**Kick-off: planetary servo gearmotor for gantry and packaging axes**

Builders of gantries, packaging machines and robot travel tracks want one compact, inline planetary servo gearmotor that bolts to the machine and turns a pinion or pulley directly. We expect to build 2,000 a year. Sister versions in the range may share parts.

**Duty**
- 80 N m continuous in still air, at output speeds up to 80 rpm, in both directions without end stops.
- 300 N m when accelerating.
- 6,150 N across the shaft, at the middle of its length.
- With power off, it holds 100 N m at the output.
- Play at the output: 12 arcmin at most.

**Machine side (fixed)**
- Bore 90 H7 and four M8 threads on a 120 mm circle.
- The driven hub is bored for a 32 k6 shaft, 58 mm long, whose shoulder lies 30 mm ahead of the mounting face. Key to DIN 6885 A, 10 x 8 x 50; M12 thread in the shaft's end.

**Electrical side (fixed)**
- Our standard inverter: 400 V, 3 A continuous, 12 A peak; a 24 V, 1 A brake output; inputs for a two-pole resolver and PTC thermistors.
- Installers bring an M20 power gland and an M16 signal gland from either side.

**Limits**
- 500 mm long over the shaft, 125 mm wide, 145 mm high.
- 15 kg.
- IP65. Dust and water jets are normal.
- No routine maintenance of the gearing.

**Cost**
A middle-priced product: buyers compare it with other servo drives, not with plain geared motors.

**Means**
We are a medium-sized drive maker with machining, gear cutting, grinding, winding and assembly. Foundries, forges, extruders, sheet-metal and plastics firms, platers and the usual catalogue suppliers are within reach.

# The design

**What the axis asks of the rotor**

1. **Ratio and motor size.** A small servomotor runs well at 4,500 rpm, and 80 rpm at the output then allows a ratio up to 56. I take 7 x 7 = 49, which gives 4,500 / 49 = 92 rpm. At 0.97 efficiency a stage, 80 N m needs 80 / (49 x 0.94) = 1.7 N m at the rotor, and 300 N m needs 6.5. The motor is therefore rated 2 N m at standstill, with 7.6 peak: 92 and 350 N m at the output. I size the gears for 350.

2. **Two stages, not one.** A single 7 : 1 stage needs a motor of 80 / (7 x 0.97) = 11.8 N m. A stator of 110 mm, about all that fits in 125 mm of width, would need a stack some 127 mm long. That is about 9 kg of iron, copper and magnets before housing and gears, so 15 kg is out of reach.

**Gears that need no couplings or inserted rings**

3. **One tooth set for both stages.** Sun 12, planets 30, ring 72, with three planets: 1 + 72/12 = 7, and (12 + 72)/3 is whole, so the planets space evenly. The modules are 0.8 and 1.25. The suns are shifted out by half a module, since 12 plain teeth would be undercut.

4. **Output-stage load.** At 350 N m the first carrier delivers 7.6 x 7 x 0.97 = 51.6 N m. Each sun mesh takes 51.6 / (3 x 0.0075) = 2,290 N. Flank pressure on the sun is estimated at 1,350 MPa, so suns and planets are case-hardened 16MnCr5. The sun's 12.9 mm neck sees 16 x 51,600 / (π x 12.9³) = 122 MPa of shear.

5. **Ring teeth in the housings.** A separate hardened ring would need a thicker barrel and a lock against 6/7 of the output torque. Ductile iron can carry the ring's lower flank pressure, so both rings are broached straight into the housings.

6. **Splines from the sun's own teeth.** A clamp coupling adds length, inertia and a part. Instead each sun's teeth run on with their tips turned down, and press into the member that drives them with 0.02 mm of interference.

7. **Play.** Hobbed, hardened flanks need 0.04 mm of backlash in each output mesh and 0.05 in each first mesh; the needles add 0.015. Referred to the planet circles: (0.04 + 0.015)/26.25 + (0.05 + 0.015)/16.8/7 = 0.0026 rad, or 9 arcmin. Ground flanks would give less, at a higher price.

**Carrying 6,150 N ahead of the flange**

8. **Taper rollers.** The load acts 59 mm ahead of the mounting face. Two 32008 bearings, back to back, have pressure centres about 63 mm apart, the front one 48 mm behind the load. The front bearing carries 6,150 x 111/63 = 10.8 kN. A ball bearing of the same bore and outside, a 6008 of about 18 kN, would last (18/10.8)³ = 4.6 million turns, some 840 hours at 92 rpm. The taper bearing is rated at about three times as much.

9. **Shaft and cage in one forging, 42CrMo4.** Bending at the collar is 6,150 x 29 mm = 178 N m, or 55 MPa in 32 mm, before stress raisers. A ring nut on M40 x 1.5 sets the preload, and its 55 mm outside is also the seal's track.

10. **Planets.** Each output pin carries 350 / (3 x 0.02625) = 4.4 kN on two K 16 x 22 x 12 needle cages. The first carrier runs in one 6005. A second bearing would add length, and the carrier's planets already centre its rear end.

**A motor that sheds heat without a fan**

11. **Active parts.** Six poles, an 18-slot stator of 66 mm, a 36 mm bore and a 60 mm stack. At 2 N m the shear at the bore is 2 / (2π x 0.018² x 0.06) = 16 kPa, reasonable for still air. Three rotor modules, turned 6 degrees apart, reduce cogging.

12. **Body.** The stack is shrunk into an extruded aluminium body, so heat passes straight to the outside. The fit is 0.08 to 0.185 mm. Aluminium outgrows steel by 11e-6 x 66 x 100 = 0.07 mm at 100 K of warming, so the loosest pair only just stays tight.

13. **Rotor bearings.** A 6201 at the rear locates the rotor beside the resolver. The front 6003 floats against a wave spring, so heat cannot jam the pair.

**Holding the axis with the power off**

14. **Brake on the rotor.** At the output, a lined disc of 45 mm mean radius would need 100 / (2 x 0.4 x 0.045) = 2.8 kN of springs. At the rotor only 100/49 = 2.0 N m is needed. Six springs of 43 N on two linings at 20.4 mm give 258 x 2 x 0.4 x 0.0204 = 4.2 N m when new; I rate it 2.5. The coil takes 14 W / 24 V = 0.58 A. Ground sleeves set the 0.2 mm gap, so there is no adjuster.

**Keeping water out and leads in order**

15. **Joints.** The five round joints between housings are spigots with O-rings. Lip seals close output and rotor. The terminal box has M20 and M16 entries on both sides, plugged until used. Its base gasket lies in a groove, so box and body meet metal to metal for the earth path.

16. **Leads.** Winding, brake, thermistor and resolver leads end in keyed plugs. The resolver's leads pass a 12 x 6 mm slot in the rear shield and a channel along the top of the brake.

**Making, at 2,000 a year**
- Both housings: sand-cast ductile iron with 1.2 degrees of draft, turned from both ends, broached, ground in their seats. Chip room ahead of the ring teeth lets the broach cut clean.
- Output shaft: drop-forged, turned, milled, ground.
- Suns and planets: turned, hobbed, case-hardened, then ground at spline tips and raceways.
- Pins: turned, hardened through, ground. Thrust washers: blanked from hardened strip.
- First carrier and rotor shaft: turned and broached; the blind splines end in chip room.
- Motor flange and rear shield: gravity die-cast. Rear cover, terminal box and lid: pressure die-cast; sister versions help to pay for the dies.
- Laminations: punched. Brake plates: laser-cut and ground flat. Gaskets: die-cut.
- Bought: bearings, needles, seals, O-rings, magnets, resolver, brake coil and disc, terminals, plugs, screws.

**Assembly and service**
1. Load needles, washers and planets into the output cage and press in the pins.
2. Press the bearing cups into the main housing, insert the shaft with its rear cone from behind, then fit front cone, O-ring, ring nut and seal.
3. Build the first carrier with its planets and the output sun, fit it to its housing, and join the housings with four M8 screws.
4. Heat the motor body and insert the stator.
5. Build brake and rear shield onto the rotor in the open; fit rear bearing and resolver.
6. Slide this unit through the stator into the motor flange, tighten four M4 tie screws and close the cover.
7. Mount the box, push in the plugs, fit the earth screw and the lid.
8. Offer the motor to four M6 studs, start the nuts while it stands 6 mm off, tighten them and fill 0.2 litre of polyglycol oil.

The motor comes off by its four nuts, but its flange closes the oil room, so the oil must be drained first or the unit turned shaft down.

**Check against the brief**
- 80 N m continuous: 92 at standstill by calculation; what remains at 80 rpm in still air is to be tested.
- 300 N m accelerating: the motor gives 350; tooth life is to be tested.
- 80 rpm, both ways, no stops: met, 92.
- 6,150 N at mid-shaft: met on bearing load, (54/10.8)^(10/3) = 214 million turns, or some 39,000 hours at 92 rpm before preload. Shaft fatigue isn't shown: the 32 mm shoulder is drawn without a fillet. It needs one, and a sum with its notch, the keyway and the torque.
- Hold 100 N m: met, 2.5 x 49 = 122.
- Play of 12 arcmin: 9 by calculation at the drawn backlash; what tolerances add is still to be worked out; to be tested.
- Machine bore, threads, shaft and key: met, with a 90 g6 spigot, four 9 mm holes on 120 mm, a 32 k6 x 58 shaft with its shoulder at 30 mm, the 10 x 8 x 50 key and M12. At 350 N m the key presses on the hub at about 180 MPa, so the hub must be steel, which the buyers have yet to confirm.
- 3 A and 12 A: wound for 2.4 and 9.6; to be tested. Brake output: met, 0.58 A. Resolver and PTC inputs: met, by a two-pole resolver and three PTC thermistors.
- Glands from either side: met.
- 500 x 125 x 145 mm: met, 452 x 110 x 130.
- 15 kg: met. The design figure is 12 kg; adding up the assemblies gives nearer 13.
- IP65: to be tested.
- No gearing maintenance: filled for life; to be tested.
- Middle price: not costed.

Trade-off I accept: play limited by unground flanks.

Two more points stay open. The stator fit has little to spare when hot, 0.007 mm: the body's real warming must be calculated, and the seat or the laminations' size band changed if it exceeds 100 K. The brake only lifts hot up to an estimated gap of 0.34 mm; at 0.35 the coil gives 465 ampere-turns against 470 needed. After 0.14 mm of wear its disc must be replaced, or after 0.11 if the new gap is 0.23; whether that is enough or a stronger coil is needed has to be settled.

design.py (build123d, millimetres) builds the pieces and their assembly, and ends with product, the parts list, where each made piece names the folder of its shop programs. Its other words: bodies: what moves as one, the first standing still; joins: how the copies of a body hold; joints: a tree, each at 0 in the pose drawn; stops: copies that meet at the end of a range; couples: gears, screws, belts and cables; springs: their two ends; cables: drawn only; order: each copy with the way it comes from, and how far; show: about six seconds of the product at work; stands: false if it is held, hung or bolted down; mounted: what a wall, door or bench holds; carries: the load of its use; yearly: how many are made in a year; spec: the ratings, loads, sizes and flows of such a product; drives: what moves each axis; tolerances: datums, sizes and fits that matter, by piece. Part 1 of 3:

FILE: design.py
"""Inline planetary servo gearmotor: 2 N m six-pole motor with brake and resolver on a two-stage 49 : 1 gear unit.

Round pieces are built about their own z axis, which points from the output end to the rear; their y axis points up.
A name that ends in _X is a station along the gearmotor, measured from the mounting face.
An outline is a list of (diameter, z) corners; a third number chamfers that corner.
"""

import functools
import math

from build123d import *


# ---------------------------------------------------------------- fits and shop sizes
PRESS = 0.04  # interference of a press fit
LIGHT_PRESS = 0.02  # on splines and knurls, whose hubs are thin
SHRINK_FIT = 0.1  # interference of the stator, which stays tight when the aluminium is hot
STATOR_BAND, STATOR_SEAT_BAND = [-0.02, 0.065], [-0.02, 0]  # under and over size; the laminations grow as their die wears
BEARING_FIT = 0.01  # interference of a bearing on its shaft, k5
KEY_GRIP = 0.02  # interference of a key in its shaft, P9
HUB_FIT = 0.03  # interference of a thin steel hub with a reamed bore
SLIP, GROUND_SLIP = 0.04, 0.02  # play of a turned and of a ground spigot
LEAD_IN = 0.5  # usual chamfer
DRAFT = 1.2  # degrees, sand castings
DIE_DRAFT = 1.5  # degrees, die castings
DRILL_POINT = 140
PITCH = {2.5: 0.45, 3: 0.5, 4: 0.7, 6: 1, 8: 1.25, 12: 1.75}
CLEARANCE = {3: 3.4, 4: 4.5, 6: 6.6, 8: 9}
CORD, CORD_GROOVE, CORD_DEPTH, CORD_LAND = 1.5, 2, 1.15, 1.5  # O-rings; the land lies between groove and shoulder

# ---------------------------------------------------------------- gearing: 1 + 72 / 12 = 7 in each stage; the rings are cut in the housings
SUN_TEETH, PLANET_TEETH, PLANETS = 12, 30, 3
RING_TEETH = SUN_TEETH + 2 * PLANET_TEETH
STAGE_RATIO = 1 + RING_TEETH / SUN_TEETH
PRESSURE_ANGLE, SHIFT = 20, 0.5  # the sun is shifted out by so many modules, planets and ring in
SUN_TIP, SPLINE_TIP, RING_TIP, DEDENDUM = 0.9, 0.2, 0.7, 1.25  # in modules; the sun keeps a wide land, and the ring clears the planets' root fillets
SUN_CASE, PLANET_CASE = 0.2, 0.25  # depth of the case, in modules; a planet's bore is a raceway too
NEEDLE_PLAY = 0.015  # pin h5, bore G6
WASHER_T, WASHER_PLAY, WASHER_RECESS, END_FLOAT = 1, 0.3, 0.5, 0.2
SPLINE_RELIEF, RING_RELIEF, CHIP_ROOM = 3, 4, 1.2  # chip room behind a blind spline and ahead of a ring's teeth; how much wider it is than the broach


class Stage:
    """The sizes of one planetary stage; its planets run in windows of the carrier's cage."""

    def __init__(self, module, backlash, lead_relief, neck_r, spline_bore, window_x, window, window_w, window_r, cage_d, front, back, sun_hole,
                 pin_d, pin_in, vent_d, needle_d, needles, needle_w, rows, washer_d, turn):
        self.module, self.backlash, self.lead_relief, self.neck_r, self.spline_bore = module, backlash, lead_relief, neck_r, spline_bore
        self.window_x, self.window, self.window_w, self.window_r = window_x, window, window_w, window_r
        self.cage_d, self.front, self.back, self.sun_hole = cage_d, front, back, sun_hole
        self.pin_d, self.pin_in, self.vent_d, self.washer_d = pin_d, pin_in, vent_d, washer_d
        self.needle_d, self.needles, self.needle_w, self.rows = needle_d, needles, needle_w, rows
        self.turn, self.sun_turn = turn, turn + 180 / SUN_TEETH
        self.orbit = module * (SUN_TEETH + PLANET_TEETH) / 2
        self.sun_d, self.spline_d = (module * (SUN_TEETH + 2 * (SHIFT + tip)) for tip in (SUN_TIP, SPLINE_TIP))  # the spline is the sun's teeth with their tips turned down
        self.neck_d = module * (SUN_TEETH + 2 * (SHIFT - DEDENDUM)) - 0.2
        self.planet_d, self.planet_w = module * (PLANET_TEETH - 2 * SHIFT + 2), window - 2 * (WASHER_T - WASHER_RECESS) - END_FLOAT
        self.planet_bore, self.recess_d = pin_d + 2 * needle_d + NEEDLE_PLAY, washer_d + WASHER_PLAY
        self.pin_head_d, self.pin_grip = pin_d + 1, pin_d / 400  # pressed into the cage at 0.6 of its yield
        self.pin_l, self.vent_r = pin_in + window + back - LEAD_IN, self.orbit + pin_d / 5
        self.ring_bore, self.chip_room_d = module * (RING_TEETH - 2 * (SHIFT + RING_TIP)), module * (RING_TEETH + 2 * (DEDENDUM - SHIFT)) + CHIP_ROOM
        self.window_floor = sun_hole / 5  # from the axis


# The output sun winds up by 0.013 along its face at 300 N m; both its flanks are eased by as much toward the driven end, which evens out the load.
OUT = Stage(module=1.25, backlash=0.04, lead_relief=0.013, neck_r=2.5, spline_bore=13.5, window_x=69, window=27, window_w=45, window_r=5, cage_d=80, front=10, back=7,
            sun_hole=20, pin_d=16, pin_in=8, vent_d=5, needle_d=3, needles=12, needle_w=12, rows=2, washer_d=27, turn=200)
# The first stage's backlash also takes up the 0.03 by which the motor's spigot and bearing may set its sun off centre.
FIRST = Stage(module=0.8, backlash=0.05, lead_relief=0, neck_r=1.5, spline_bore=8.5, window_x=146.5, window=14, window_w=29, window_r=3, cage_d=53, front=7.5, back=5,
              sun_hole=13, pin_d=10, pin_in=5.5, vent_d=3, needle_d=1.5, needles=12, needle_w=10, rows=1, washer_d=17, turn=OUT.sun_turn % (360 / SUN_TEETH))

# ---------------------------------------------------------------- main housing; z = 0 is the mounting face
MAIN_L = 102
FLANGE, FLANGE_CORNER_D, FLANGE_T = 103, 136, 11
MOUNT_PCD, MOUNT_SCREW = 120, 8  # B5 flange
PILOT_D, PILOT_L, PILOT_FIT_L, PILOT_EASED_D = 90, 28, 8, 89
PILOT_PLAY, PILOT_SWELL = 0.023, 0.01  # 90 g6 once the front cup is pressed in, which swells it
PILOT_FIT_D = PILOT_D - PILOT_PLAY - PILOT_SWELL
JOINT, JOINT_CORNER_D, JOINT_T = 108, 148, 12  # the flange between the two housings
JOINT_PCD, JOINT_SCREW = 130, 8
AXIS_Z = JOINT / 2
BARREL_D = (97, 103)  # at the front and the rear flange
PAD_W, PAD_SHOULDER_W, PAD_SHOULDER_H, PAD_DRAFT = 41, 57, 5.5, 8
RIB_W, CAST_R, EDGE_R, CORNER_R = 19, 3, 1.2, 5
OUT_SEAL = (55, 80, 8)  # shaft, bore, width
OUT_SEAL_X = LEAD_IN - PILOT_L
TAPER_BORE, TAPER_D, TAPER_T, TAPER_CUP = 40, 68, 19, 14.5  # 32008
FRONT_CUP_X, REAR_CUP_X, CUP_SHOULDER_D, CUP_SHOULDER_T = 4, 37, 61, 5  # backs of the cups
CUP_SEAT_D, OIL_ROOM_D = TAPER_D - PRESS, 88
JOINT_SPIGOT_D, SPIGOT_L, SPIGOT_GAP = 97, 6, 0.2

MAIN_FRONT = [(PILOT_EASED_D, -PILOT_L, 1.5), (PILOT_EASED_D, -PILOT_FIT_L - LEAD_IN), (PILOT_FIT_D, -PILOT_FIT_L), (PILOT_FIT_D, 0)]
MAIN_FRONT_BORE = [(OUT_SEAL[1], -PILOT_L, LEAD_IN), (OUT_SEAL[1], OUT_SEAL_X + OUT_SEAL[2]), (TAPER_D + 9, OUT_SEAL_X + OUT_SEAL[2]),
                   (TAPER_D + 9, FRONT_CUP_X - TAPER_CUP - LEAD_IN), (CUP_SEAT_D, FRONT_CUP_X - TAPER_CUP - LEAD_IN, LEAD_IN), (CUP_SEAT_D, FRONT_CUP_X), (CUP_SHOULDER_D, FRONT_CUP_X)]
MAIN_OIL_ROOM = [(CUP_SHOULDER_D, FRONT_CUP_X + CUP_SHOULDER_T), (OIL_ROOM_D, FRONT_CUP_X + CUP_SHOULDER_T + 3, CAST_R),
                 (OIL_ROOM_D, REAR_CUP_X - CUP_SHOULDER_T - 2, CAST_R), (CUP_SHOULDER_D, REAR_CUP_X - CUP_SHOULDER_T)]
MAIN_REAR_BORE = [(CUP_SHOULDER_D, REAR_CUP_X), (CUP_SEAT_D, REAR_CUP_X), (CUP_SEAT_D, REAR_CUP_X + TAPER_CUP, LEAD_IN), (OUT.ring_bore, REAR_CUP_X + TAPER_CUP, 2),
                  (OUT.ring_bore, MAIN_L - SPIGOT_L, LEAD_IN), (JOINT_SPIGOT_D, MAIN_L - SPIGOT_L), (JOINT_SPIGOT_D, MAIN_L, LEAD_IN)]

# ---------------------------------------------------------------- output shaft; z = 0 is its collar
COLLAR_X, SHAFT_D, SHAFT_L = -30, 32, 58
SHAFT_FIT_D = SHAFT_D + 0.01  # 32 k6
KEY, KEY_DEPTH = (50, 10, 8), 5  # DIN 6885 A: length, width, height
CENTRE_SCREW, CENTRE_DEPTH, CENTRE_MOUTH, CENTRE_BORE, CENTRE_BORE_L = 12, 28, 18, 13, 9.5  # DIN 332 DS M12
NUT_PITCH, NUT_THREAD_L, NUT_RELIEF_D, NUT_RELIEF_L = 1.5, 8, 37.6, 2.5  # M40 x 1.5
NUT_X = COLLAR_X + 1
NUT_L = FRONT_CUP_X - TAPER_T - NUT_X
NUT_SEAT_Z, NUT_SEAT_D = COLLAR_X + NUT_THREAD_L - NUT_X, TAPER_BORE + 0.1
NUT_CORD_Z = NUT_THREAD_L + NUT_RELIEF_L + 1 + CORD_GROOVE / 2  # an O-ring in a groove of its own keeps the oil out of the thread
NUT_HOLES, NUT_HOLE_D, NUT_HOLE_PCD, NUT_HOLE_DEPTH, NUT_TURN = 4, 3, 48.5, 5, -3
CONE_SEAT_D, CONE_SHOULDER_D, WAIST_D = TAPER_BORE + 2.5 * BEARING_FIT, 51, 36  # m6
CONE_SHOULDER_Z = REAR_CUP_X + TAPER_T - COLLAR_X
OUT_WINDOW_Z = OUT.window_x - COLLAR_X
OUT_END_Z = OUT_WINDOW_Z + OUT.window + OUT.back

OUTPUT_SHAFT = [(SHAFT_FIT_D, -SHAFT_L, 1), (SHAFT_FIT_D, 0), (TAPER_BORE, 0, 1), (TAPER_BORE, NUT_THREAD_L), (CONE_SEAT_D, NUT_THREAD_L + NUT_RELIEF_L),
                (CONE_SEAT_D, FRONT_CUP_X - COLLAR_X), (WAIST_D, FRONT_CUP_X - COLLAR_X + 5), (WAIST_D, REAR_CUP_X - COLLAR_X - 5),
                (CONE_SEAT_D, REAR_CUP_X - COLLAR_X), (CONE_SEAT_D, CONE_SHOULDER_Z), (CONE_SHOULDER_D, CONE_SHOULDER_Z),
                (CONE_SHOULDER_D, OUT_WINDOW_Z - OUT.front), (OUT.cage_d, OUT_WINDOW_Z - OUT.front, 1), (OUT.cage_d, OUT_END_Z, 1)]
CENTRE_HOLE = [(CENTRE_MOUTH, -SHAFT_L), (CENTRE_BORE, -SHAFT_L + (CENTRE_MOUTH - CENTRE_BORE) / 2 / math.tan(math.radians(30))), (CENTRE_BORE, CENTRE_BORE_L - SHAFT_L)]

# ---------------------------------------------------------------- first-stage housing; z = 0 is its front face
FIRST_X, FIRST_L, FIRST_FLANGE_T = MAIN_L, 64.5, 9
FIRST_JOINT, FIRST_JOINT_CORNER_D, SPOT_D, SPOT_Z = 107, 146, 14, 8.5
STUD_FLANGE, STUD_CORNER_D, STUD_PCD, STUD, STUD_L = 86, 115, 100, 6, 24
FIRST_BARREL_D = (86, 83)
FIRST_SPIGOT_BORE, FIRST_ROOM_D, WEB_Z = 84, 76, 15
WEB_POCKET = [(60, WEB_Z - 3), (60, WEB_Z + 13, 2), (FIRST_ROOM_D, WEB_Z + 13, 2), (FIRST_ROOM_D, WEB_Z - 3)]  # cored round the bearing's hub
OIL_WAYS, OIL_WAY_D, OIL_WAY_PCD, OIL_WAY_L = 6, 10, 64, 28  # through the web
CARRIER_BEARING = (25, 47, 12)  # 6005
CARRIER_X, CARRIER_SHOULDER_D, CARRIER_HUB_L = 135, 31, 20  # the bearing's rear face
MOTOR_SPIGOT_D = 78
# Circlips: groove diameter, groove width, thickness, width opposite the gap, lug height, gap, plier holes
CARRIER_CLIP = (23.9, 1.3, 1.2, 3, 4.4, 4.2, 2)  # DIN 471 25 x 1.2
HOUSING_CLIP = (49.5, 1.85, 1.75, 4.4, 6.4, 7.3, 2.5)  # DIN 472 47 x 1.75
SHIELD_CLIP = (33.7, 1.3, 1.2, 3.2, 5.4, 6.6, 2.5)  # DIN 472 32 x 1.2
CARRIER_SEAT_Z = CARRIER_X - FIRST_X
HOUSING_CLIP_Z = CARRIER_SEAT_Z - CARRIER_BEARING[2] - HOUSING_CLIP[1]

FIRST_FRONT_BORE = [(FIRST_SPIGOT_BORE, SPIGOT_GAP - SPIGOT_L, LEAD_IN), (FIRST_SPIGOT_BORE, 2), (FIRST_ROOM_D, 8), (FIRST_ROOM_D, WEB_Z),
                    (CARRIER_BEARING[1], WEB_Z, LEAD_IN), (CARRIER_BEARING[1], CARRIER_SEAT_Z), (CARRIER_BEARING[1] - 5, CARRIER_SEAT_Z)]
FIRST_REAR_BORE = [(CARRIER_BEARING[1] - 5, CARRIER_SEAT_Z + 3), (FIRST.ring_bore, CARRIER_SEAT_Z + 3), (FIRST.ring_bore, FIRST_L - SPIGOT_L, LEAD_IN),
                   (MOTOR_SPIGOT_D, FIRST_L - SPIGOT_L), (MOTOR_SPIGOT_D, FIRST_L, LEAD_IN)]

# ---------------------------------------------------------------- first carrier and suns; the carrier's z = 0 is its bearing shoulder
FIRST_WINDOW_Z = FIRST.window_x - CARRIER_X
FIRST_END_Z = FIRST_WINDOW_Z + FIRST.window + FIRST.back
OUT_SPLINE_L, FIRST_SPLINE_L = 15, 9
CARRIER_CLIP_Z = -CARRIER_BEARING[2] - CARRIER_CLIP[1]
FIRST_CARRIER = [(CARRIER_BEARING[0] + BEARING_FIT, -CARRIER_HUB_L, 1), (CARRIER_BEARING[0] + BEARING_FIT, 0), (CARRIER_SHOULDER_D, 0), (CARRIER_SHOULDER_D, FIRST_WINDOW_Z - FIRST.front),
                 (FIRST.cage_d, FIRST_WINDOW_Z - FIRST.front, LEAD_IN), (FIRST.cage_d, FIRST_END_Z, LEAD_IN)]

# ---------------------------------------------------------------- motor flange; z = 0 is its front face
MOTOR_X, MOTOR_FLANGE, MOTOR_CORNER_D, MOTOR_FLANGE_T, NECK_L = FIRST_X + FIRST_L, 85, 114, 7, 17.5
BODY, BODY_CORNER_D = 73, 92.5
RELIEF_ARC, RELIEF_SHIFT = 20, 11.5  # room for the nuts: its radius, and how far its centre lies beyond the stud
TIE_PCD, TIE_SCREW, TIE_L, TIE_DEPTH = 75, 4, 170, 9.5
BODY_SPIGOT_D, MOTOR_SPIGOT_L, FIRST_CAGE_ROOM_D, HEAD_ROOM_D = 66.5, 5, 58, 60.5
IN_SEAL, IN_SEAL_Z = (15, 26, 7), 1
FRONT_BEARING, FRONT_SEAT_Z, FRONT_BOSS_D = (17, 35, 10), 10, 44  # 6003
WAVE = (29, 34.6, 0.4, 1.7)  # bore, outside, sheet, working height
OIL_SEAT, OIL_TILT, OIL_THREAD, OIL_PITCH, OIL_SPOT_D = (0, 38, 7.7), 35, 10, 1, 15  # M10 x 1
OIL_TAP_DEPTH, OIL_DRILL_DEPTH, OIL_RING_T = 9, 16, 1
MOTOR_FLANGE_END_Z = NECK_L + MOTOR_SPIGOT_L

MOTOR_FLANGE_FRONT_BORE = [(FIRST_CAGE_ROOM_D, SPIGOT_GAP - SPIGOT_L, LEAD_IN), (FIRST_CAGE_ROOM_D, IN_SEAL_Z), (IN_SEAL[1], IN_SEAL_Z, LEAD_IN),
                           (IN_SEAL[1], IN_SEAL_Z + IN_SEAL[2]), (IN_SEAL[0] + 5, IN_SEAL_Z + IN_SEAL[2])]
MOTOR_FLANGE_REAR_BORE = [(IN_SEAL[0] + 5, FRONT_SEAT_Z), (FRONT_BEARING[1] + 2 * BEARING_FIT, FRONT_SEAT_Z), (FRONT_BEARING[1] + 2 * BEARING_FIT, MOTOR_FLANGE_END_Z, LEAD_IN)]

# ---------------------------------------------------------------- motor body and stator; z = 0 is the body's front face
BODY_X, BODY_L = MOTOR_X + NECK_L, 132
BODY_BORE, STACK_Z, STACK_L = 63, 28, 60
STATOR_D, STATOR_BORE, SLOTS, TOOTH_W, SLOT_MOUTH, TOOTH_TIP, YOKE = 66, 36, 18, 3.2, 1.8, 1.2, 5
HEAD_L, HEAD_D, HEAD_BORE, HEAD_LIFT, SLOT_PLAY = 14, 57, 40, 2, 0.03  # the winding with its slot liners
PTC_D, PTC_L, PTC_R, PTC_ANGLES = 3, 8, 22.5, (70, 90, 110)
LAMINATION_T = 0.5  # coated with bonding varnish
STACK_X, LAMINATIONS, WINDING_R = BODY_X + STACK_Z, round(STACK_L / LAMINATION_T), STATOR_D / 2 - YOKE
LABEL, LABEL_R, LABEL_X, LABEL_UP = (56, 28, 0.2), 3, 251.5, 3.5

BODY_FRONT_BORE = [(BODY_SPIGOT_D, 0, LEAD_IN), (BODY_SPIGOT_D, STACK_Z - 1), (STATOR_D - SHRINK_FIT, STACK_Z), (STATOR_D - SHRINK_FIT, STACK_Z + STACK_L), (BODY_BORE, STACK_Z + STACK_L)]
BODY_REAR_BORE = [(BODY_BORE, BODY_L - SPIGOT_L), (BODY_SPIGOT_D, BODY_L - SPIGOT_L), (BODY_SPIGOT_D, BODY_L, LEAD_IN)]

# ---------------------------------------------------------------- rear shield and cover; z = 0 is each one's front face
SHIELD_X, SHIELD_L, SHIELD_DRAFT = BODY_X + BODY_L, 30, 1
TOP_PAD_W, TOP_PAD_H, TOP_PAD_Z = 52, 1.5, 1.5
BRAKE_SEAT_Z, SHIELD_FLOOR_Z, LUG_W = 10, 15, 9
REAR_BEARING, REAR_SEAT_Z, REAR_BOSS_D = (12, 32, 10), 12, 46  # 6201
RESOLVER_D, RESOLVER_L, RESOLVER_FLANGE_D, RESOLVER_FLANGE_T, RESOLVER_Z = 36.8, 16, 40, 2, 26  # size 15
RESOLVER_ROTOR_D, RESOLVER_BORE, RESOLVER_GAP = 20, 9.5, 0.3
CLAMP_D, CLAMP_T, CLAMP_GAP, CLAMP_PCD, CLAMP_DEPTH = 55, 2, 14, 48, 6.7
LEAD_HOLE, LEAD_HOLE_R = (12, 6), 25.5  # the resolver's leads pass here with their plug
COVER_X, COVER_L, COVER_WALL = SHIELD_X + SHIELD_L, 18, 3
COVER_SPIGOT_D, COVER_SPIGOT_BORE, COVER_ROOM_D, COVER_POCKET = 63, 57.5, 62.2, (12, 18.8)
COVER_SCREW, COVER_SCREW_GRID, COVER_SINK_D, COVER_SINK, COVER_SCREW_DEPTH = 3, (63, 30), 6, COVER_WALL, 7
CLAMP_Z = RESOLVER_Z + RESOLVER_FLANGE_T
LUG_Z = CLAMP_Z - 0.15  # the clamp bears on the resolver's flange before it meets the lugs
SHIELD_CLIP_Z = REAR_SEAT_Z + REAR_BEARING[2]

# ---------------------------------------------------------------- brake
# 6 x 43 N on two linings at R20.5 hold 4.2 N m at a friction of 0.4, and the rated 2.5 N m down to 0.24.
# The armature lifts at 290 ampere-turns, and needs 60 more for each 0.05 of wear. The coil gives 740 when cold, and 465 at 130 C and 21.6 V:
# enough for a gap of 0.35. Sleeves, armature and disc are ground, so a new gap is within 0.03.
BRAKE_D, BRAKE_L, BRAKE_BORE, BRAKE_PCD, BRAKE_SCREW, BRAKE_SCREW_DEPTH, BRAKE_ANGLES = 60, 22, 16, 52.5, 3, 7.2, (30, 150, 270)
COIL_BORE, COIL_D, COIL_L, CHANNEL_W, CHANNEL_R, CHANNEL_CORNER_R, NOTCH_W = 29, 45, 18, 12, 23.5, 3, 18
AIR_GAP, ARMATURE_T, DISC_T, COUNTER_T, PLATE_D, COUNTER_BORE = 0.2, 4, 4.5, 3, 59, 34
DISC_D, LINING_BORE, LINING_T, DISC_BOSS_D, DISC_BOSS_L = 46.5, 35, 1, 32, 2
HUB, HUB_R, HUB_L, HUB_BORE, HUB_PLAY = 22, 4, 13, 15, 0.1
HUB_GAP = 1  # to the armature; the rotor's end play takes 0.5 of it at most
HUB_KEY, HUB_KEY_DEPTH, HUB_KEYWAY_TO = (12, 5, 5), 3, 9.8  # DIN 6885 A
SLEEVE_D, SLEEVE_L = 5, DISC_T + ARMATURE_T + AIR_GAP
SPRINGS, SPRING_D, SPRING_WIRE, SPRING_COILS, SPRING_FREE, SPRING_POCKET_D, SPRING_POCKET = 6, 5, 0.9, 13, 22, 5.3, 16
BRAKE_X = SHIELD_X + BRAKE_SEAT_Z - BRAKE_L
ARMATURE_X = BRAKE_X - AIR_GAP - ARMATURE_T
DISC_X = ARMATURE_X - DISC_T
COUNTER_X = DISC_X - COUNTER_T
HUB_X = ARMATURE_X - HUB_GAP - HUB_L
BRAKE_HOLES, CLAMP_HOLES = ([(pcd / 2 * math.cos(math.radians(a)), pcd / 2 * math.sin(math.radians(a))) for a in BRAKE_ANGLES] for pcd in (BRAKE_PCD, CLAMP_PCD))

SHIELD_FRONT_BORE = [(BRAKE_D, -MOTOR_SPIGOT_L, LEAD_IN), (BRAKE_D, BRAKE_SEAT_Z), (REAR_BEARING[1] - 5, BRAKE_SEAT_Z)]
SHIELD_REAR_BORE = [(REAR_BEARING[1] - 5, REAR_SEAT_Z), (REAR_BEARING[1] - BEARING_FIT, REAR_SEAT_Z), (REAR_BEARING[1] - BEARING_FIT, RESOLVER_Z, LEAD_IN), (RESOLVER_FLANGE_D + SLIP, RESOLVER_Z),
                    (RESOLVER_FLANGE_D + SLIP, LUG_Z, 0.3), (COVER_SPIGOT_BORE, LUG_Z), (COVER_SPIGOT_BORE, SHIELD_L + MOTOR_SPIGOT_L)]

# ---------------------------------------------------------------- rotor; the shaft's z = 0 is its nose
ROTOR_X, ROTOR_TURN = MOTOR_X + 0.5, FIRST.sun_turn
ROTOR_SEAT_D, ROTOR_SHOULDER_D, ROTOR_NECK_D = 18, 22, 17.5  # the balancing cups sit on shoulder and neck, clear of the knurl
POLES, MODULES, SKEW, CORE_D, MAGNET_T, MAGNET_ARC, BANDAGE_T = 6, 3, 6, 29, 2.8, 52, 0.3
MODULE_L, MODULE_LAMINATIONS, MAGNET_D, RIDGE = STACK_L / MODULES, LAMINATIONS // MODULES, CORE_D + 2 * MAGNET_T, (1.6, 1.8)
CUP_L, CUP_HUB_D, CUP_T, CUP_RIM, CUP_RIM_L = 7, 27, 2, 1.5, 3  # the dish stands back from the magnets, so that it draws little of their flux
FRONT_BEARING_X = MOTOR_X + FRONT_SEAT_Z + WAVE[3]
REAR_BEARING_X = SHIELD_X + REAR_SEAT_Z
RESOLVER_X = SHIELD_X + RESOLVER_Z
TAIL_X, TAIL_THREAD, TAIL_PITCH, TAIL_L = RESOLVER_X + RESOLVER_L - 3, 8, 1, 5  # M8 x 1
TAIL_RELIEF_D, TAIL_RELIEF_L = 6.4, 1.5
ROTOR_SHAFT = [(d, x - ROTOR_X, *chamfer_size) for d, x, *chamfer_size in [
    (IN_SEAL[0], ROTOR_X, LEAD_IN), (IN_SEAL[0], FRONT_BEARING_X - 1), (FRONT_BEARING[0] + BEARING_FIT, FRONT_BEARING_X - 1, LEAD_IN),
    (FRONT_BEARING[0] + BEARING_FIT, FRONT_BEARING_X + FRONT_BEARING[2]),
    (ROTOR_SHOULDER_D - 0.5, FRONT_BEARING_X + FRONT_BEARING[2], 0.3), (ROTOR_SHOULDER_D - 0.5, STACK_X - CUP_L - 2), (ROTOR_SHOULDER_D + HUB_FIT, STACK_X - CUP_L - 1),
    (ROTOR_SHOULDER_D + HUB_FIT, STACK_X, 0.3), (ROTOR_SEAT_D + LIGHT_PRESS, STACK_X), (ROTOR_SEAT_D + LIGHT_PRESS, STACK_X + STACK_L - 0.5),
    (ROTOR_NECK_D + HUB_FIT, STACK_X + STACK_L), (ROTOR_NECK_D + HUB_FIT, STACK_X + STACK_L + CUP_L + 1),
    (ROTOR_NECK_D - 0.3, STACK_X + STACK_L + CUP_L + 2), (ROTOR_NECK_D - 0.3, HUB_X), (HUB_BORE + PRESS, HUB_X),
    (HUB_BORE + PRESS, HUB_X + HUB_L + 1), (HUB_BORE - 0.2, HUB_X + HUB_L + 2), (HUB_BORE - 0.2, REAR_BEARING_X), (REAR_BEARING[0] + BEARING_FIT, REAR_BEARING_X),
    (REAR_BEARING[0] + BEARING_FIT, REAR_BEARING_X + REAR_BEARING[2] - 0.2, 0.3), (RESOLVER_BORE - SLIP / 2, REAR_BEARING_X + REAR_BEARING[2] - 0.2),
    (RESOLVER_BORE - SLIP / 2, TAIL_X - TAIL_RELIEF_L, 0.3), (TAIL_THREAD, TAIL_X - TAIL_RELIEF_L), (TAIL_THREAD, TAIL_X + TAIL_L, 0.7)]]

SUN_GAP = WASHER_T - WASHER_RECESS  # between a sun and the floor of its cage
OUT_SUN_X, FIRST_SUN_X = OUT.window_x + SUN_GAP, FIRST.window_x + SUN_GAP
OUT_SUN_L = CARRIER_X - CARRIER_HUB_L + OUT_SPLINE_L + SPLINE_RELIEF - OUT_SUN_X
FIRST_SUN_L = ROTOR_X + FIRST_SPLINE_L + SPLINE_RELIEF - FIRST_SUN_X

# ---------------------------------------------------------------- terminal box and lid; x lies along the motor, z = 0 is each one's underside
BOX_X, BOX, BOX_H, BOX_R, BOX_WALL = 272, (86, 69), 33, 3, 3.2
BOX_FLOOR, ENTRY_WALL, ENTRY_PAD, CORNER_BOSS_R, CORNER_CORE = 4, 6, (-36, 15), 6.6, (5.5, 19, 2)
BOX_SCREW, BOX_SCREW_GRID, BOX_SCREW_DEPTH, BOX_SPOT_D, BOX_SPOT_Z = 4, (60, 42), 7.4, 8, 3.7
BOX_SEAT, BOX_STOCK = 0.3, 0.5  # milled off the body's top and the box's underside; both faces stay bare
OPENING, OPENING_X, OPENING_R = (22, 16), 26, 4  # the leads rise here
BASE_GASKET, BASE_GASKET_R, BASE_GASKET_W, BASE_GASKET_T = (79, 53), 11, 2.5, 1.5  # its middle line and its section
BASE_GROOVE_W, SQUEEZE = 4, 0.2  # the gasket fills 78 % of its groove, so the box is drawn down metal on metal
ENTRIES = [(20, -23, 15.5, 27), (16, 3.5, 16.5, 23)]  # thread, x, z, spot face
ENTRY_PITCH, ENTRY_FACE_Y, PLUG_L, PLUG_HEAD_D, PLUG_HEAD_H, PLUG_RING_T = 1.5, 34.2, 8, {20: 24, 16: 21.5}, 3, 1
STRIP_W, STRIP_H, STRIP_FOOT, STRIP_SOCKET_Y, TERMINAL, TERMINAL_Z = 14, 12, (7, 4), 3, (3.6, 10, 6), 3
STRIPS = {"Power": (5, 7, -12, -7.5), "Signal": (8, 5, -12, 7.5)}  # poles, pitch, x, y; wired from above, with 14 free behind each entry
PLUGS = {"Winding": ("Power", 0, 3, 3), "Brake": ("Power", 3, 2, 4.5), "Thermistor": ("Signal", 0, 2, 2.2), "Resolver": ("Signal", 2, 6, 2.8)}  # strip, first pole, poles, key
PLUG_W, PLUG_H, FUNNEL_D, SOCKET_D, PEG_D, PEG_Y, PEG_L = 4.4, 3, 3.2, 2.2, 1.2, 1.5, 2.5
POST_D, POST_H, STRIP_SCREW, STRIP_SCREW_DEPTH = 5.5, 9, 2.5, 5.5
EARTH_AT, EARTH_POST_D, EARTH_POST_H, EARTH_SCREW_L = (19, -21), 9, 12, 20  # the earth screw runs through its post into the motor body
LID, LID_H, LID_R, LID_TAPER, LID_SKIRT, LID_WALL = (92, 78), 8, 3, 8, 1.5, 3
LID_SCREW, LID_SCREW_GRID, LID_SCREW_DEPTH = 4, (80, 62), 9.6
LID_POCKET, LID_POCKET_DEPTH, BAND_W, BAND_DEPTH = (32.5, 23.5), 3, 24, 0.7  # the pockets' inner corner; the band along the top
LID_GASKET_T, LID_STOP_R, LID_BOSS_R = 1.5, 3.5, 11.5  # the bosses back the screw pockets from inside
BOX_Z = AXIS_Z + BODY / 2 - BOX_SEAT
LID_Z = BOX_Z + BOX_H - LID_SKIRT
BOX_RIM = tuple(side + 2 * BOX_H * math.tan(math.radians(DIE_DRAFT)) for side in BOX)
STRIP_HOLES = [(x + end * (poles * pitch + STRIP_FOOT[0]) / 2, y) for poles, pitch, x, y in STRIPS.values() for end in (-1, 1)]

UP, DOWN = (Align.CENTER, Align.CENTER, Align.MIN), (Align.CENTER, Align.CENTER, Align.MAX)


# ================================================================ sketches and features that several pieces share
def tan(degrees):
    return math.tan(math.radians(degrees))


def polar(r, degrees):
    return r * math.cos(math.radians(degrees)), r * math.sin(math.radians(degrees))


def corners(pcd):
    """Four places on the diagonals."""
    return [polar(pcd / 2, 45 + 90 * k) for k in range(4)]


def grid(size):
    return [(sx * size[0] / 2, sy * size[1] / 2) for sx, sy in ((1, 1), (-1, 1), (-1, -1), (1, -1))]


def chamfered(outline):
    """The outline's points, with its chamfers cut."""
    points = []
    for k, (d, z, *size) in enumerate(outline):
        if not size:
            points.append((d, z))
            continue
        for other_d, other_z, *_ in (outline[k - 1], outline[(k + 1) % len(outline)]):
            share = size[0] / math.hypot((other_d - d) / 2, other_z - z)
            points.append((d + (other_d - d) * share, z + (other_z - z) * share))
    return points


def half_section(outline):
    """A closed outline as a sketch to revolve about z."""
    with BuildSketch(Plane.XZ) as section:
        Polygon(*[(d / 2, z) for d, z in chamfered(outline)], align=None)
    return section.sketch


def shaft_section(outline):
    return half_section([(0, outline[0][1]), *outline, (0, outline[-1][1])])


def bore_section(outline):
    """The room inside a bore; it runs out past both mouths, which take their chamfers."""
    (d0, z0, *_), (d1, z1, *_) = outline[0], outline[-1]
    first = [(d0 + 2 * outline[0][2], z0), (d0, z0 + outline[0][2])] if len(outline[0]) > 2 else [(d0, z0)]
    last = [(d1, z1 - outline[-1][2]), (d1 + 2 * outline[-1][2], z1)] if len(outline[-1]) > 2 else [(d1, z1)]
    return shaft_section([(first[0][0], z0 - 1), *first, *outline[1:-1], *last, (last[-1][0], z1 + 1)])


def ring_section(bore, outside, z0, z1, edge=0, bore_edge=0):
    outer, inner = [edge] * bool(edge), [bore_edge] * bool(bore_edge)
    return half_section([(bore, z0, *inner), (outside, z0, *outer), (outside, z1, *outer), (bore, z1, *inner)])


def cord_z(shoulder, way):
    """The middle of the O-ring on a spigot that stands on that shoulder."""
    return shoulder + way * (CORD_LAND + CORD_GROOVE / 2)


def cord_groove(seat_d, shoulder, way):
    middle = cord_z(shoulder, way)
    return ring_section(seat_d - 2 * CORD_DEPTH, seat_d + 1, middle - CORD_GROOVE / 2, middle + CORD_GROOVE / 2)


def spigot_section(seat_d, shoulder, length, play=SLIP):
    return shaft_section([(seat_d - play, shoulder), (seat_d - play, shoulder + length, LEAD_IN)])


def square_sketch(side, corner_d, z=0, draft=0, blend=0):
    """A square with turned corners, which may blend into its sides; with a draft these stand further out at the level parting."""
    half, lean = side / 2, side / 2 * tan(draft)
    with BuildSketch(Plane.XY.offset(z)) as square:
        if draft:
            Polygon((half + lean, 0), (half, half), (-half, half), (-half - lean, 0), (-half, -half), (half, -half), align=None)
        else:
            Rectangle(side, side)
        Circle(corner_d / 2, mode=Mode.INTERSECT)
        if blend:
            fillet([corner for corner in square.vertices() if abs(corner.Y) > 1], blend)
    return square.sketch


def tapered(sketch, z0, z1, draft):
    """The sketch laid at z0 and drawn to z1; it narrows by the draft."""
    with BuildPart() as block:
        extrude(Pos(0, 0, z0) * sketch, amount=abs(z1 - z0), dir=(0, 0, z1 - z0), taper=draft)
    return block.part


def rounded_sketch(size, r, at=(0, 0)):
    with BuildSketch() as outline:
        with Locations(at):
            RectangleRounded(*size, r)
    return outline.sketch


def tapped_hole(size, depth):
    """A blind tapped hole that goes down from z = 0, with its core hole and the drill's point."""
    core, floor = drill_size(size), drill_depth(size, depth)
    with BuildPart() as hole:
        revolve(half_section([(0, 0), (size, 0), (size, -depth), (core, -depth), (core, -floor), (0, -floor - core / 2 / tan(DRILL_POINT / 2))]), Axis.Z)
    return hole.part


def drill_size(size):
    return {2.5: 2.05, 8: 6.8, 12: 10.2}.get(size, round(size - PITCH[size], 1))


def drill_depth(size, depth):
    return depth + 1.6 * PITCH[size]


def flank(module, teeth, thinner, shift, tip, root):
    """One flank of a tooth that points along x, from root to tip, as (radius, degrees); its last five points lie on the involute."""
    pitch_r = module * teeth / 2
    base_r = pitch_r * math.cos(math.radians(PRESSURE_ANGLE))
    roll = lambda r: math.sqrt(max((r / base_r) ** 2 - 1, 0))
    involute = lambda r: roll(r) - math.atan(roll(r))
    thick = module * (math.pi / 2 + 2 * shift * tan(PRESSURE_ANGLE)) - thinner
    half = lambda r: math.degrees(thick / 2 / pitch_r + involute(pitch_r) - involute(r))
    low, high = pitch_r + (shift - root) * module, pitch_r + (shift + tip) * module
    radii = [base_r * math.hypot(1, roll(low) + (roll(high) - roll(low)) * share) for share in (0, 0.35, 0.6, 0.8, 1)]
    return [(r, half(r)) for r in [low] * (low < base_r) + radii]


def gear_sketch(module, teeth, thinner, shift, tip=1.0, root=DEDENDUM):
    side, step = flank(module, teeth, thinner, shift, tip, root), 360 / teeth
    edges = []
    for k in range(teeth):
        rising, falling = ([Vector(polar(r, k * step + way * a)) for r, a in side] for way in (-1, 1))
        for points in (rising, falling):
            edges += [Edge.make_three_point_arc(*points[-5:-2]), Edge.make_three_point_arc(*points[-3:])]
            if len(points) > 5:
                edges.append(Edge.make_line(*points[:2]))
        edges.append(Edge.make_three_point_arc(rising[-1], polar(side[-1][0], k * step), falling[-1]))
        edges.append(Edge.make_three_point_arc(falling[0], polar(side[0][0], (k + 0.5) * step), polar(side[0][0], (k + 1) * step - side[0][1])))
    face = Face(Wire(edges))
    return face if face.normal_at().Z > 0 else -face


def ring_teeth(stage):
    """The broach of a ring, as the sizes of a gear."""
    return stage.module, RING_TEETH, -stage.backlash / 2, -SHIFT, DEDENDUM, RING_TIP + 0.05


def ring_cuts(stage, window_z):
    """What is cut from a housing's bore: the chip room and the gaps between the ring's teeth."""
    with BuildPart() as cuts:
        with Locations((0, 0, window_z)):
            Cylinder(stage.chip_room_d / 2, RING_RELIEF, align=DOWN)
        extrude(Pos(0, 0, window_z) * gear_sketch(*ring_teeth(stage)), amount=stage.window)
    return cuts.part


def spline_teeth(stage):
    """The broach for a sun's spline: it grips the flanks and centres on the ground tips."""
    return stage.module, SUN_TEETH, (stage.backlash + LIGHT_PRESS) / 2, SHIFT, SPLINE_TIP - LIGHT_PRESS / 2 / stage.module


def spline_room(stage, mouth, length):
    """The bore of a blind spline with its chip room; the shoulder behind it stops the sun."""
    bore, room, floor = stage.spline_bore, stage.spline_d + CHIP_ROOM, mouth + length + SPLINE_RELIEF
    return [(bore, mouth), (bore, mouth + length), (room, mouth + length), (room, floor), (bore, floor), (bore, floor + bore / 4), (0, floor + bore / 4 + bore / 2 / tan(DRILL_POINT / 2))]


def cage_cuts(stage, window_z):
    """What is cut from a carrier's cage: the sun's hole, the planets' windows, and the pins' seats with the holes that vent them and let a drift in."""
    end, head_seat = window_z + stage.window + stage.back, stage.pin_head_d - stage.pin_grip
    with BuildPart() as cuts:
        with Locations((0, 0, window_z)):
            Cylinder(stage.sun_hole / 2, stage.window + stage.back, align=UP)
        for k in range(PLANETS):
            way = polar(1, 360 * k / PLANETS)
            with BuildSketch(Plane((*polar(stage.window_floor, 360 * k / PLANETS), window_z + stage.window / 2), x_dir=(0, 0, 1), z_dir=way)):
                RectangleRounded(stage.window, stage.window_w, stage.window_r)
            extrude(amount=stage.cage_d / 2)
        with Locations((0, 0, window_z)), PolarLocations(stage.orbit, PLANETS):
            Cylinder((stage.pin_d - stage.pin_grip) / 2, stage.pin_in, align=DOWN)
        with Locations((0, 0, window_z)), PolarLocations(stage.vent_r, PLANETS):
            Cylinder(stage.vent_d / 2, stage.front, align=DOWN)
        with Locations((0, 0, end)), PolarLocations(stage.orbit, PLANETS):
            Cylinder(head_seat / 2, stage.back, align=DOWN)
            Cone(head_seat / 2, head_seat / 2 + 0.3, 0.3, align=DOWN)
    return cuts.part


def drafted_span(z0, z1, lean, reach=AXIS_Z):
    """All between z0 and z1 at the top and bottom; at the parting each end lies further out by the draft, or further in if lean is -1."""
    more, far = lean * reach * tan(DRAFT), 2 * reach
    with BuildPart() as span:
        with BuildSketch(Plane.YZ):
            Polygon((0, z0 - more), (far, z0 + more), (far, z1 - more), (0, z1 + more), (-far, z1 - more), (-far, z0 + more), align=None)
        extrude(amount=far, both=True)
    return span.part


def corner_pocket(z0, z1, barrel_d, halves, top_rib):
    """The hollow between two flanges, the barrel, a side rib and a top rib; halves are the flanges' half heights."""
    grow, reach = (barrel_d[1] - barrel_d[0]) / 2 / (z1 - z0), 1.5 * AXIS_Z
    with BuildPart() as pocket:
        with BuildSketch(Plane.XY.offset(z0 - 5)):
            Polygon((reach, RIB_W / 2), (reach, reach), (top_rib[0][0], reach), *[(x, halves[0] - drop) for x, drop in top_rib], (top_rib[-1][0], RIB_W / 2), align=None)
        extrude(amount=z1 - z0 + 10, dir=(0, max(grow, 0), 1))
        revolve(shaft_section([(barrel_d[0] - 20 * grow, z0 - 10), (barrel_d[1] + 20 * grow, z1 + 10)]), Axis.Z, mode=Mode.SUBTRACT)
        add(drafted_span(z0, z1, -1), mode=Mode.INTERSECT)
        inner = [e for e in pocket.edges() if max(e.center().X, e.center().Y) < reach - 10]
        ends = [e for e in inner if abs(e.start_point().Z - e.end_point().Z) < 5]
        roots = [e for e in inner if e not in ends and math.hypot(e.center().X, e.center().Y) < sum(barrel_d) / 4 + 0.5]
        fillet(ends + roots, CAST_R)
        mirror(about=Plane.YZ)
        mirror(about=Plane.XZ)
    return pocket.part


def sharp_edges(part, z0, z1):
    """The edges between z0 and z1 at which two faces meet in a corner."""
    normals = {}
    for face in part.faces():
        for edge in face.edges():
            normals.setdefault(edge, []).append(face.normal_at(edge @ 0.5))
    return [edge for edge, pair in normals.items() if z0 < (edge @ 0.5).Z < z1 and pair[0].get_angle(pair[-1]) > 25]


def ribbed_block(stations, pockets):
    """A square block through its stations, hollowed at the corners; all edges but those of its machined ends are blended."""
    with BuildPart() as casting:
        loft([square_sketch(*station, DRAFT, CORNER_R) for station in stations], ruled=True)
        add(pockets, mode=Mode.SUBTRACT)
        fillet(sharp_edges(casting.part, stations[0][2] + 1, stations[-1][2] - 1), EDGE_R)
    return casting.part


# ================================================================ gear unit
@functools.cache
def main_casting(front=0, rear=MAIN_L):
    """A tapered square block, hollowed at its four corners down to the barrel."""
    stations = [(FLANGE, FLANGE_CORNER_D, front), (FLANGE, FLANGE_CORNER_D, FLANGE_T), (JOINT, JOINT_CORNER_D, MAIN_L - JOINT_T), (JOINT, JOINT_CORNER_D, rear)]
    slope = PAD_SHOULDER_H / (PAD_SHOULDER_W - PAD_W)
    pad = [(PAD_W / 2 - 6, -12 * slope), (PAD_SHOULDER_W / 2, PAD_SHOULDER_H), (PAD_SHOULDER_W / 2 + 25 * tan(PAD_DRAFT), PAD_SHOULDER_H + 25)]
    return ribbed_block(stations, corner_pocket(FLANGE_T, MAIN_L - JOINT_T, BARREL_D, (FLANGE / 2, JOINT / 2), pad))

def make_main_housing():
    with BuildPart() as housing:
        add(main_casting())
        revolve(shaft_section(MAIN_FRONT), Axis.Z)
        revolve(bore_section(MAIN_FRONT_BORE + MAIN_OIL_ROOM + MAIN_REAR_BORE), Axis.Z, mode=Mode.SUBTRACT)
        with Locations(*corners(MOUNT_PCD)):
            Cylinder(CLEARANCE[MOUNT_SCREW] / 2, FLANGE_T + 2, align=UP, mode=Mode.SUBTRACT)
            Cone(CLEARANCE[MOUNT_SCREW] / 2 + LEAD_IN, CLEARANCE[MOUNT_SCREW] / 2, LEAD_IN, align=UP, mode=Mode.SUBTRACT)
        with Locations((0, 0, MAIN_L)), Locations(*corners(JOINT_PCD)):
            Cylinder(JOINT_SCREW / 2, JOINT_T + 2, align=DOWN, mode=Mode.SUBTRACT)
        add(ring_cuts(OUT, OUT.window_x), mode=Mode.SUBTRACT)
    return housing.part


@functools.cache
def first_casting(front=0, rear=FIRST_L):
    """A block that narrows toward the motor; its corners are hollowed, which leaves four sloping ribs."""
    z0, z1 = FIRST_FLANGE_T, FIRST_L - FIRST_FLANGE_T
    stations = [(FIRST_JOINT, FIRST_JOINT_CORNER_D, front), (FIRST_JOINT, FIRST_JOINT_CORNER_D, z0 - 2), (STUD_FLANGE, STUD_CORNER_D, z1 + 2), (STUD_FLANGE, STUD_CORNER_D, rear)]
    rib = [(RIB_W / 2 - 1, -6), (RIB_W / 2 + 0.6, 24)]
    return ribbed_block(stations, corner_pocket(z0, z1, FIRST_BARREL_D, (FIRST_JOINT / 2, STUD_FLANGE / 2), rib))


def make_first_stage_housing():
    with BuildPart() as housing:
        add(first_casting())
        revolve(spigot_section(JOINT_SPIGOT_D, 0, SPIGOT_GAP - SPIGOT_L, GROUND_SLIP), Axis.Z)
        revolve(cord_groove(JOINT_SPIGOT_D, 0, -1), Axis.Z, mode=Mode.SUBTRACT)
        revolve(bore_section(FIRST_FRONT_BORE + FIRST_REAR_BORE), Axis.Z, mode=Mode.SUBTRACT)
        revolve(half_section(WEB_POCKET), Axis.Z, mode=Mode.SUBTRACT)
        with Locations((0, 0, HOUSING_CLIP_Z)):
            Cylinder(HOUSING_CLIP[0] / 2, HOUSING_CLIP[1], align=UP, mode=Mode.SUBTRACT)
        with Locations((0, 0, SPOT_Z)), Locations(*corners(JOINT_PCD)):
            Cylinder(CLEARANCE[JOINT_SCREW] / 2, SPOT_Z, align=DOWN, mode=Mode.SUBTRACT)
            Cylinder(SPOT_D / 2, 4, align=UP, mode=Mode.SUBTRACT)
        with Locations((0, 0, FIRST_L)), Locations(*corners(STUD_PCD)):
            Cylinder(STUD / 2, FIRST_FLANGE_T + 2, align=DOWN, mode=Mode.SUBTRACT)
        with Locations((0, 0, WEB_Z)), PolarLocations(OIL_WAY_PCD / 2, OIL_WAYS, 30):
            Cylinder(OIL_WAY_D / 2, OIL_WAY_L, align=UP, mode=Mode.SUBTRACT)
        add(ring_cuts(FIRST, FIRST.window_x - FIRST_X), mode=Mode.SUBTRACT)
    return housing.part


def make_output_shaft():
    with BuildPart() as shaft:
        revolve(shaft_section(OUTPUT_SHAFT), Axis.Z)
        revolve(ring_section(NUT_RELIEF_D, TAPER_BORE + 1, NUT_THREAD_L, NUT_THREAD_L + NUT_RELIEF_L), Axis.Z, mode=Mode.SUBTRACT)
        revolve(ring_section(NUT_SEAT_D - 2 * CORD_DEPTH, TAPER_BORE + 1, NUT_CORD_Z - CORD_GROOVE / 2, NUT_CORD_Z + CORD_GROOVE / 2), Axis.Z, mode=Mode.SUBTRACT)
        revolve(shaft_section(CENTRE_HOLE), Axis.Z, mode=Mode.SUBTRACT)
        with Locations(Plane.XY.offset(-SHAFT_L).reverse()):
            add(tapped_hole(CENTRE_SCREW, CENTRE_DEPTH), mode=Mode.SUBTRACT)
        with BuildSketch(Plane.YZ.offset(SHAFT_D / 2 - KEY_DEPTH)):
            with Locations((0, -SHAFT_L / 2)):
                SlotOverall(KEY[0], KEY[1] - KEY_GRIP, rotation=90)
        extrude(amount=KEY[2], mode=Mode.SUBTRACT)
        add(cage_cuts(OUT, OUT_WINDOW_Z), mode=Mode.SUBTRACT)
    return shaft.part


def make_ring_nut():
    """Sets the preload of the taper bearings; the output seal runs on it."""
    with BuildPart() as nut:
        revolve(ring_section(TAPER_BORE, OUT_SEAL[0], 0, NUT_L, edge=0.6, bore_edge=0.3), Axis.Z)
        revolve(shaft_section([(NUT_SEAT_D, NUT_SEAT_Z), (NUT_SEAT_D, NUT_L - LEAD_IN), (NUT_SEAT_D + 2 * LEAD_IN, NUT_L)]), Axis.Z, mode=Mode.SUBTRACT)
        with PolarLocations(NUT_HOLE_PCD / 2, NUT_HOLES):
            Cylinder(NUT_HOLE_D / 2, NUT_HOLE_DEPTH, align=UP, mode=Mode.SUBTRACT)
    return nut.part


def planet_bore(stage):
    """The raceway, and a recess at each end that carries a thrust washer."""
    return [(stage.recess_d, 0), (stage.recess_d, WASHER_RECESS), (stage.planet_bore, WASHER_RECESS, 0.3),
            (stage.planet_bore, stage.planet_w - WASHER_RECESS, 0.3), (stage.recess_d, stage.planet_w - WASHER_RECESS), (stage.recess_d, stage.planet_w)]


def planet(stage):
    with BuildPart() as gear:
        revolve(shaft_section([(stage.planet_d, 0, 0.4), (stage.planet_d, stage.planet_w, 0.4)]), Axis.Z)
        revolve(bore_section(planet_bore(stage)), Axis.Z, mode=Mode.SUBTRACT)
        extrude(gear_sketch(stage.module, PLANET_TEETH, stage.backlash / 2, -SHIFT, tip=1.1), amount=stage.planet_w, mode=Mode.INTERSECT)
    return gear.part


def sun_neck(stage, length, spline_l):
    """Where the neck between gear and spline begins and ends."""
    return stage.window - SUN_GAP, length - spline_l - SPLINE_RELIEF - 1


def spline_nose(stage, length):
    """A slim cone leads the hard spline into its hub; it ends in the chip room, where it carries nothing."""
    return [(stage.spline_d, length - SPLINE_RELIEF), (stage.spline_d - 2 * LEAD_IN, length)]


def sun(stage, length, spline_l):  # its lead relief is too fine to draw
    z0, z1 = sun_neck(stage, length, spline_l)
    with BuildPart() as gear:
        revolve(shaft_section([(stage.sun_d, 0, LEAD_IN), (stage.sun_d, z0), (stage.spline_d, z0), *spline_nose(stage, length)]), Axis.Z)
        with BuildSketch(Plane.XZ):
            with Locations((stage.neck_d / 2, z0)):
                RectangleRounded(stage.sun_d, z1 - z0, stage.neck_r, align=Align.MIN)
        revolve(axis=Axis.Z, mode=Mode.SUBTRACT)
        extrude(gear_sketch(stage.module, SUN_TEETH, stage.backlash / 2, SHIFT), amount=length, mode=Mode.INTERSECT)
    return gear.part


def pin_outline(stage):
    """The raceway passes freely through the rear seat, which grips only the head; a cone leads it in."""
    head_z = stage.pin_in + stage.window
    return [(stage.pin_d, 0, 1), (stage.pin_d, head_z), (stage.pin_head_d, head_z + 1), (stage.pin_head_d, stage.pin_l, LEAD_IN)]


def planet_pin(stage):
    with BuildPart() as pin:
        revolve(shaft_section(pin_outline(stage)), Axis.Z)
    return pin.part


def thrust_washer(stage):
    with BuildPart() as washer:
        with BuildSketch():
            Circle(stage.washer_d / 2)
            Circle((stage.pin_d + WASHER_PLAY) / 2, mode=Mode.SUBTRACT)
        extrude(amount=WASHER_T)
    return washer.part


def make_output_planet():
    return planet(OUT)


def make_first_planet():
    return planet(FIRST)


def make_output_sun():
    return sun(OUT, OUT_SUN_L, OUT_SPLINE_L)


def make_first_sun():
    return sun(FIRST, FIRST_SUN_L, FIRST_SPLINE_L)


def make_output_planet_pin():
    return planet_pin(OUT)


def make_first_planet_pin():
    return planet_pin(FIRST)


def make_output_thrust_washer():
    return thrust_washer(OUT)


def make_first_thrust_washer():
    return thrust_washer(FIRST)


def make_first_carrier():
    with BuildPart() as carrier:
        revolve(shaft_section(FIRST_CARRIER), Axis.Z)
        revolve(ring_section(CARRIER_CLIP[0], CARRIER_BEARING[0] + 1, CARRIER_CLIP_Z, CARRIER_CLIP_Z + CARRIER_CLIP[1]), Axis.Z, mode=Mode.SUBTRACT)
        revolve(half_section([(0, -CARRIER_HUB_L), *spline_room(OUT, -CARRIER_HUB_L, OUT_SPLINE_L)]), Axis.Z, mode=Mode.SUBTRACT)
        with Locations((0, 0, -CARRIER_HUB_L)):
            add(extrude(gear_sketch(*spline_teeth(OUT)), amount=OUT_SPLINE_L, mode=Mode.PRIVATE), mode=Mode.SUBTRACT)
        add(cage_cuts(FIRST, FIRST_WINDOW_Z), mode=Mode.SUBTRACT)
    return carrier.part


# ================================================================ motor
OIL_PLANE = Plane(OIL_SEAT, x_dir=(1, 0, 0), z_dir=(0, *polar(1, OIL_TILT)))


def drafted_square(side, corner_d, z_wide, z_narrow, draft, blend=0):
    with BuildPart() as block:
        less = 2 * abs(z_wide - z_narrow) * tan(draft)
        loft([square_sketch(side, corner_d, z_wide, blend=blend), square_sketch(side - less, corner_d - less, z_narrow, blend=blend)], ruled=True)
    return block.part


def ring_pocket(inner_d, outer_d, floor, mouth):
    """A cored ring with draft and a rounded floor."""
    lean = 2 * (mouth - floor) * tan(2 * DIE_DRAFT)
    with BuildPart() as pocket:
        revolve(half_section([(inner_d, mouth), (inner_d + lean, floor), (outer_d - lean, floor), (outer_d, mouth)]), Axis.Z)
        fillet(pocket.edges().filter_by(GeomType.CIRCLE).group_by(Axis.Z)[0], 1.5)
    return pocket.part


def nut_reliefs():
    """Milled into the corners of the motor flange's neck."""
    with BuildPart() as reliefs:
        with BuildSketch(Plane.XY.offset(MOTOR_FLANGE_T)):
            with PolarLocations(STUD_PCD / 2 + RELIEF_SHIFT, 4, 45):
                Circle(RELIEF_ARC)
        extrude(amount=NECK_L)
    return reliefs.part


@functools.cache
def motor_flange_casting(front=0, rear=NECK_L):
    seat_y, seat_z = OIL_SEAT[1] + LEAD_IN, OIL_SEAT[2] + LEAD_IN
    top, foot = MOTOR_FLANGE / 2 - 1, BODY / 2 - 2
    with BuildPart() as casting:
        add(drafted_square(MOTOR_FLANGE, MOTOR_CORNER_D, front, MOTOR_FLANGE_T, DIE_DRAFT, CORNER_R))
        fillet(casting.edges().group_by(Axis.Z)[-1], 0.8)
        add(drafted_square(BODY + 0.4, BODY_CORNER_D + 0.4, MOTOR_FLANGE_T, rear, DIE_DRAFT))
        with BuildSketch(Plane.XY.offset(MOTOR_FLANGE_T - 3)):  # a wedge under the oil plug
            with Locations((0, foot)):
                Rectangle(OIL_SPOT_D + 3, 2 * (top - foot))
        wedge = extrude(amount=NECK_L - MOTOR_FLANGE_T, taper=2 * DIE_DRAFT, mode=Mode.PRIVATE)
        add(wedge.split(Plane((0, seat_y, seat_z), z_dir=OIL_PLANE.z_dir), Keep.BOTTOM))
    return casting.part


def make_motor_flange():
    with BuildPart() as flange:
        add(motor_flange_casting())
        add(nut_reliefs(), mode=Mode.SUBTRACT)
        for seat_d, shoulder, length in ((MOTOR_SPIGOT_D, 0, SPIGOT_GAP - SPIGOT_L), (BODY_SPIGOT_D, NECK_L, MOTOR_SPIGOT_L)):
            revolve(spigot_section(seat_d, shoulder, length), Axis.Z)
            revolve(cord_groove(seat_d, shoulder, math.copysign(1, length)), Axis.Z, mode=Mode.SUBTRACT)
        revolve(bore_section(MOTOR_FLANGE_FRONT_BORE + MOTOR_FLANGE_REAR_BORE), Axis.Z, mode=Mode.SUBTRACT)
        add(ring_pocket(FRONT_BOSS_D, HEAD_ROOM_D, FRONT_SEAT_Z, MOTOR_FLANGE_END_Z + 2), mode=Mode.SUBTRACT)
        with Locations(*corners(STUD_PCD)):
            Cylinder(CLEARANCE[STUD] / 2, MOTOR_FLANGE_T, align=UP, mode=Mode.SUBTRACT)
        with Locations((0, 0, NECK_L)), Locations(*corners(TIE_PCD)):
            add(tapped_hole(TIE_SCREW, TIE_DEPTH), mode=Mode.SUBTRACT)
        with Locations(OIL_PLANE):
            Cylinder(OIL_SPOT_D / 2, 8, align=UP, mode=Mode.SUBTRACT)
            Cylinder(OIL_THREAD / 2, OIL_TAP_DEPTH, align=DOWN, mode=Mode.SUBTRACT)
            Cylinder((OIL_THREAD - OIL_PITCH) / 2, OIL_DRILL_DEPTH, align=DOWN, mode=Mode.SUBTRACT)
    return flange.part


BODY_TOP = Plane((0, BODY / 2 - BOX_SEAT, BOX_X - BODY_X), x_dir=(0, 0, 1), z_dir=(0, 1, 0))  # the terminal box stands here


def make_motor_body():
    with BuildPart() as body:
        extrude(square_sketch(BODY, BODY_CORNER_D), amount=BODY_L)
        with Locations(*corners(TIE_PCD)):
            Cylinder(CLEARANCE[TIE_SCREW] / 2, BODY_L, align=UP, mode=Mode.SUBTRACT)
        revolve(bore_section(BODY_FRONT_BORE + BODY_REAR_BORE), Axis.Z, mode=Mode.SUBTRACT)
        with Locations(BODY_TOP), Locations((-BOX[0] / 2, 0)):  # the box's seat
            Box(BODY_L, BODY, 1, align=(Align.MIN, Align.CENTER, Align.MIN), mode=Mode.SUBTRACT)
        with BuildSketch(BODY_TOP):
            with Locations((OPENING_X, 0)):
                RectangleRounded(*OPENING, OPENING_R)
        extrude(amount=-10, mode=Mode.SUBTRACT)
        chamfer(body.edges(Select.LAST).group_by(Axis.Y)[-1], LEAD_IN)
        with Locations(BODY_TOP), Locations(*grid(BOX_SCREW_GRID), EARTH_AT):
            add(tapped_hole(BOX_SCREW, BOX_SCREW_DEPTH), mode=Mode.SUBTRACT)
    return body.part
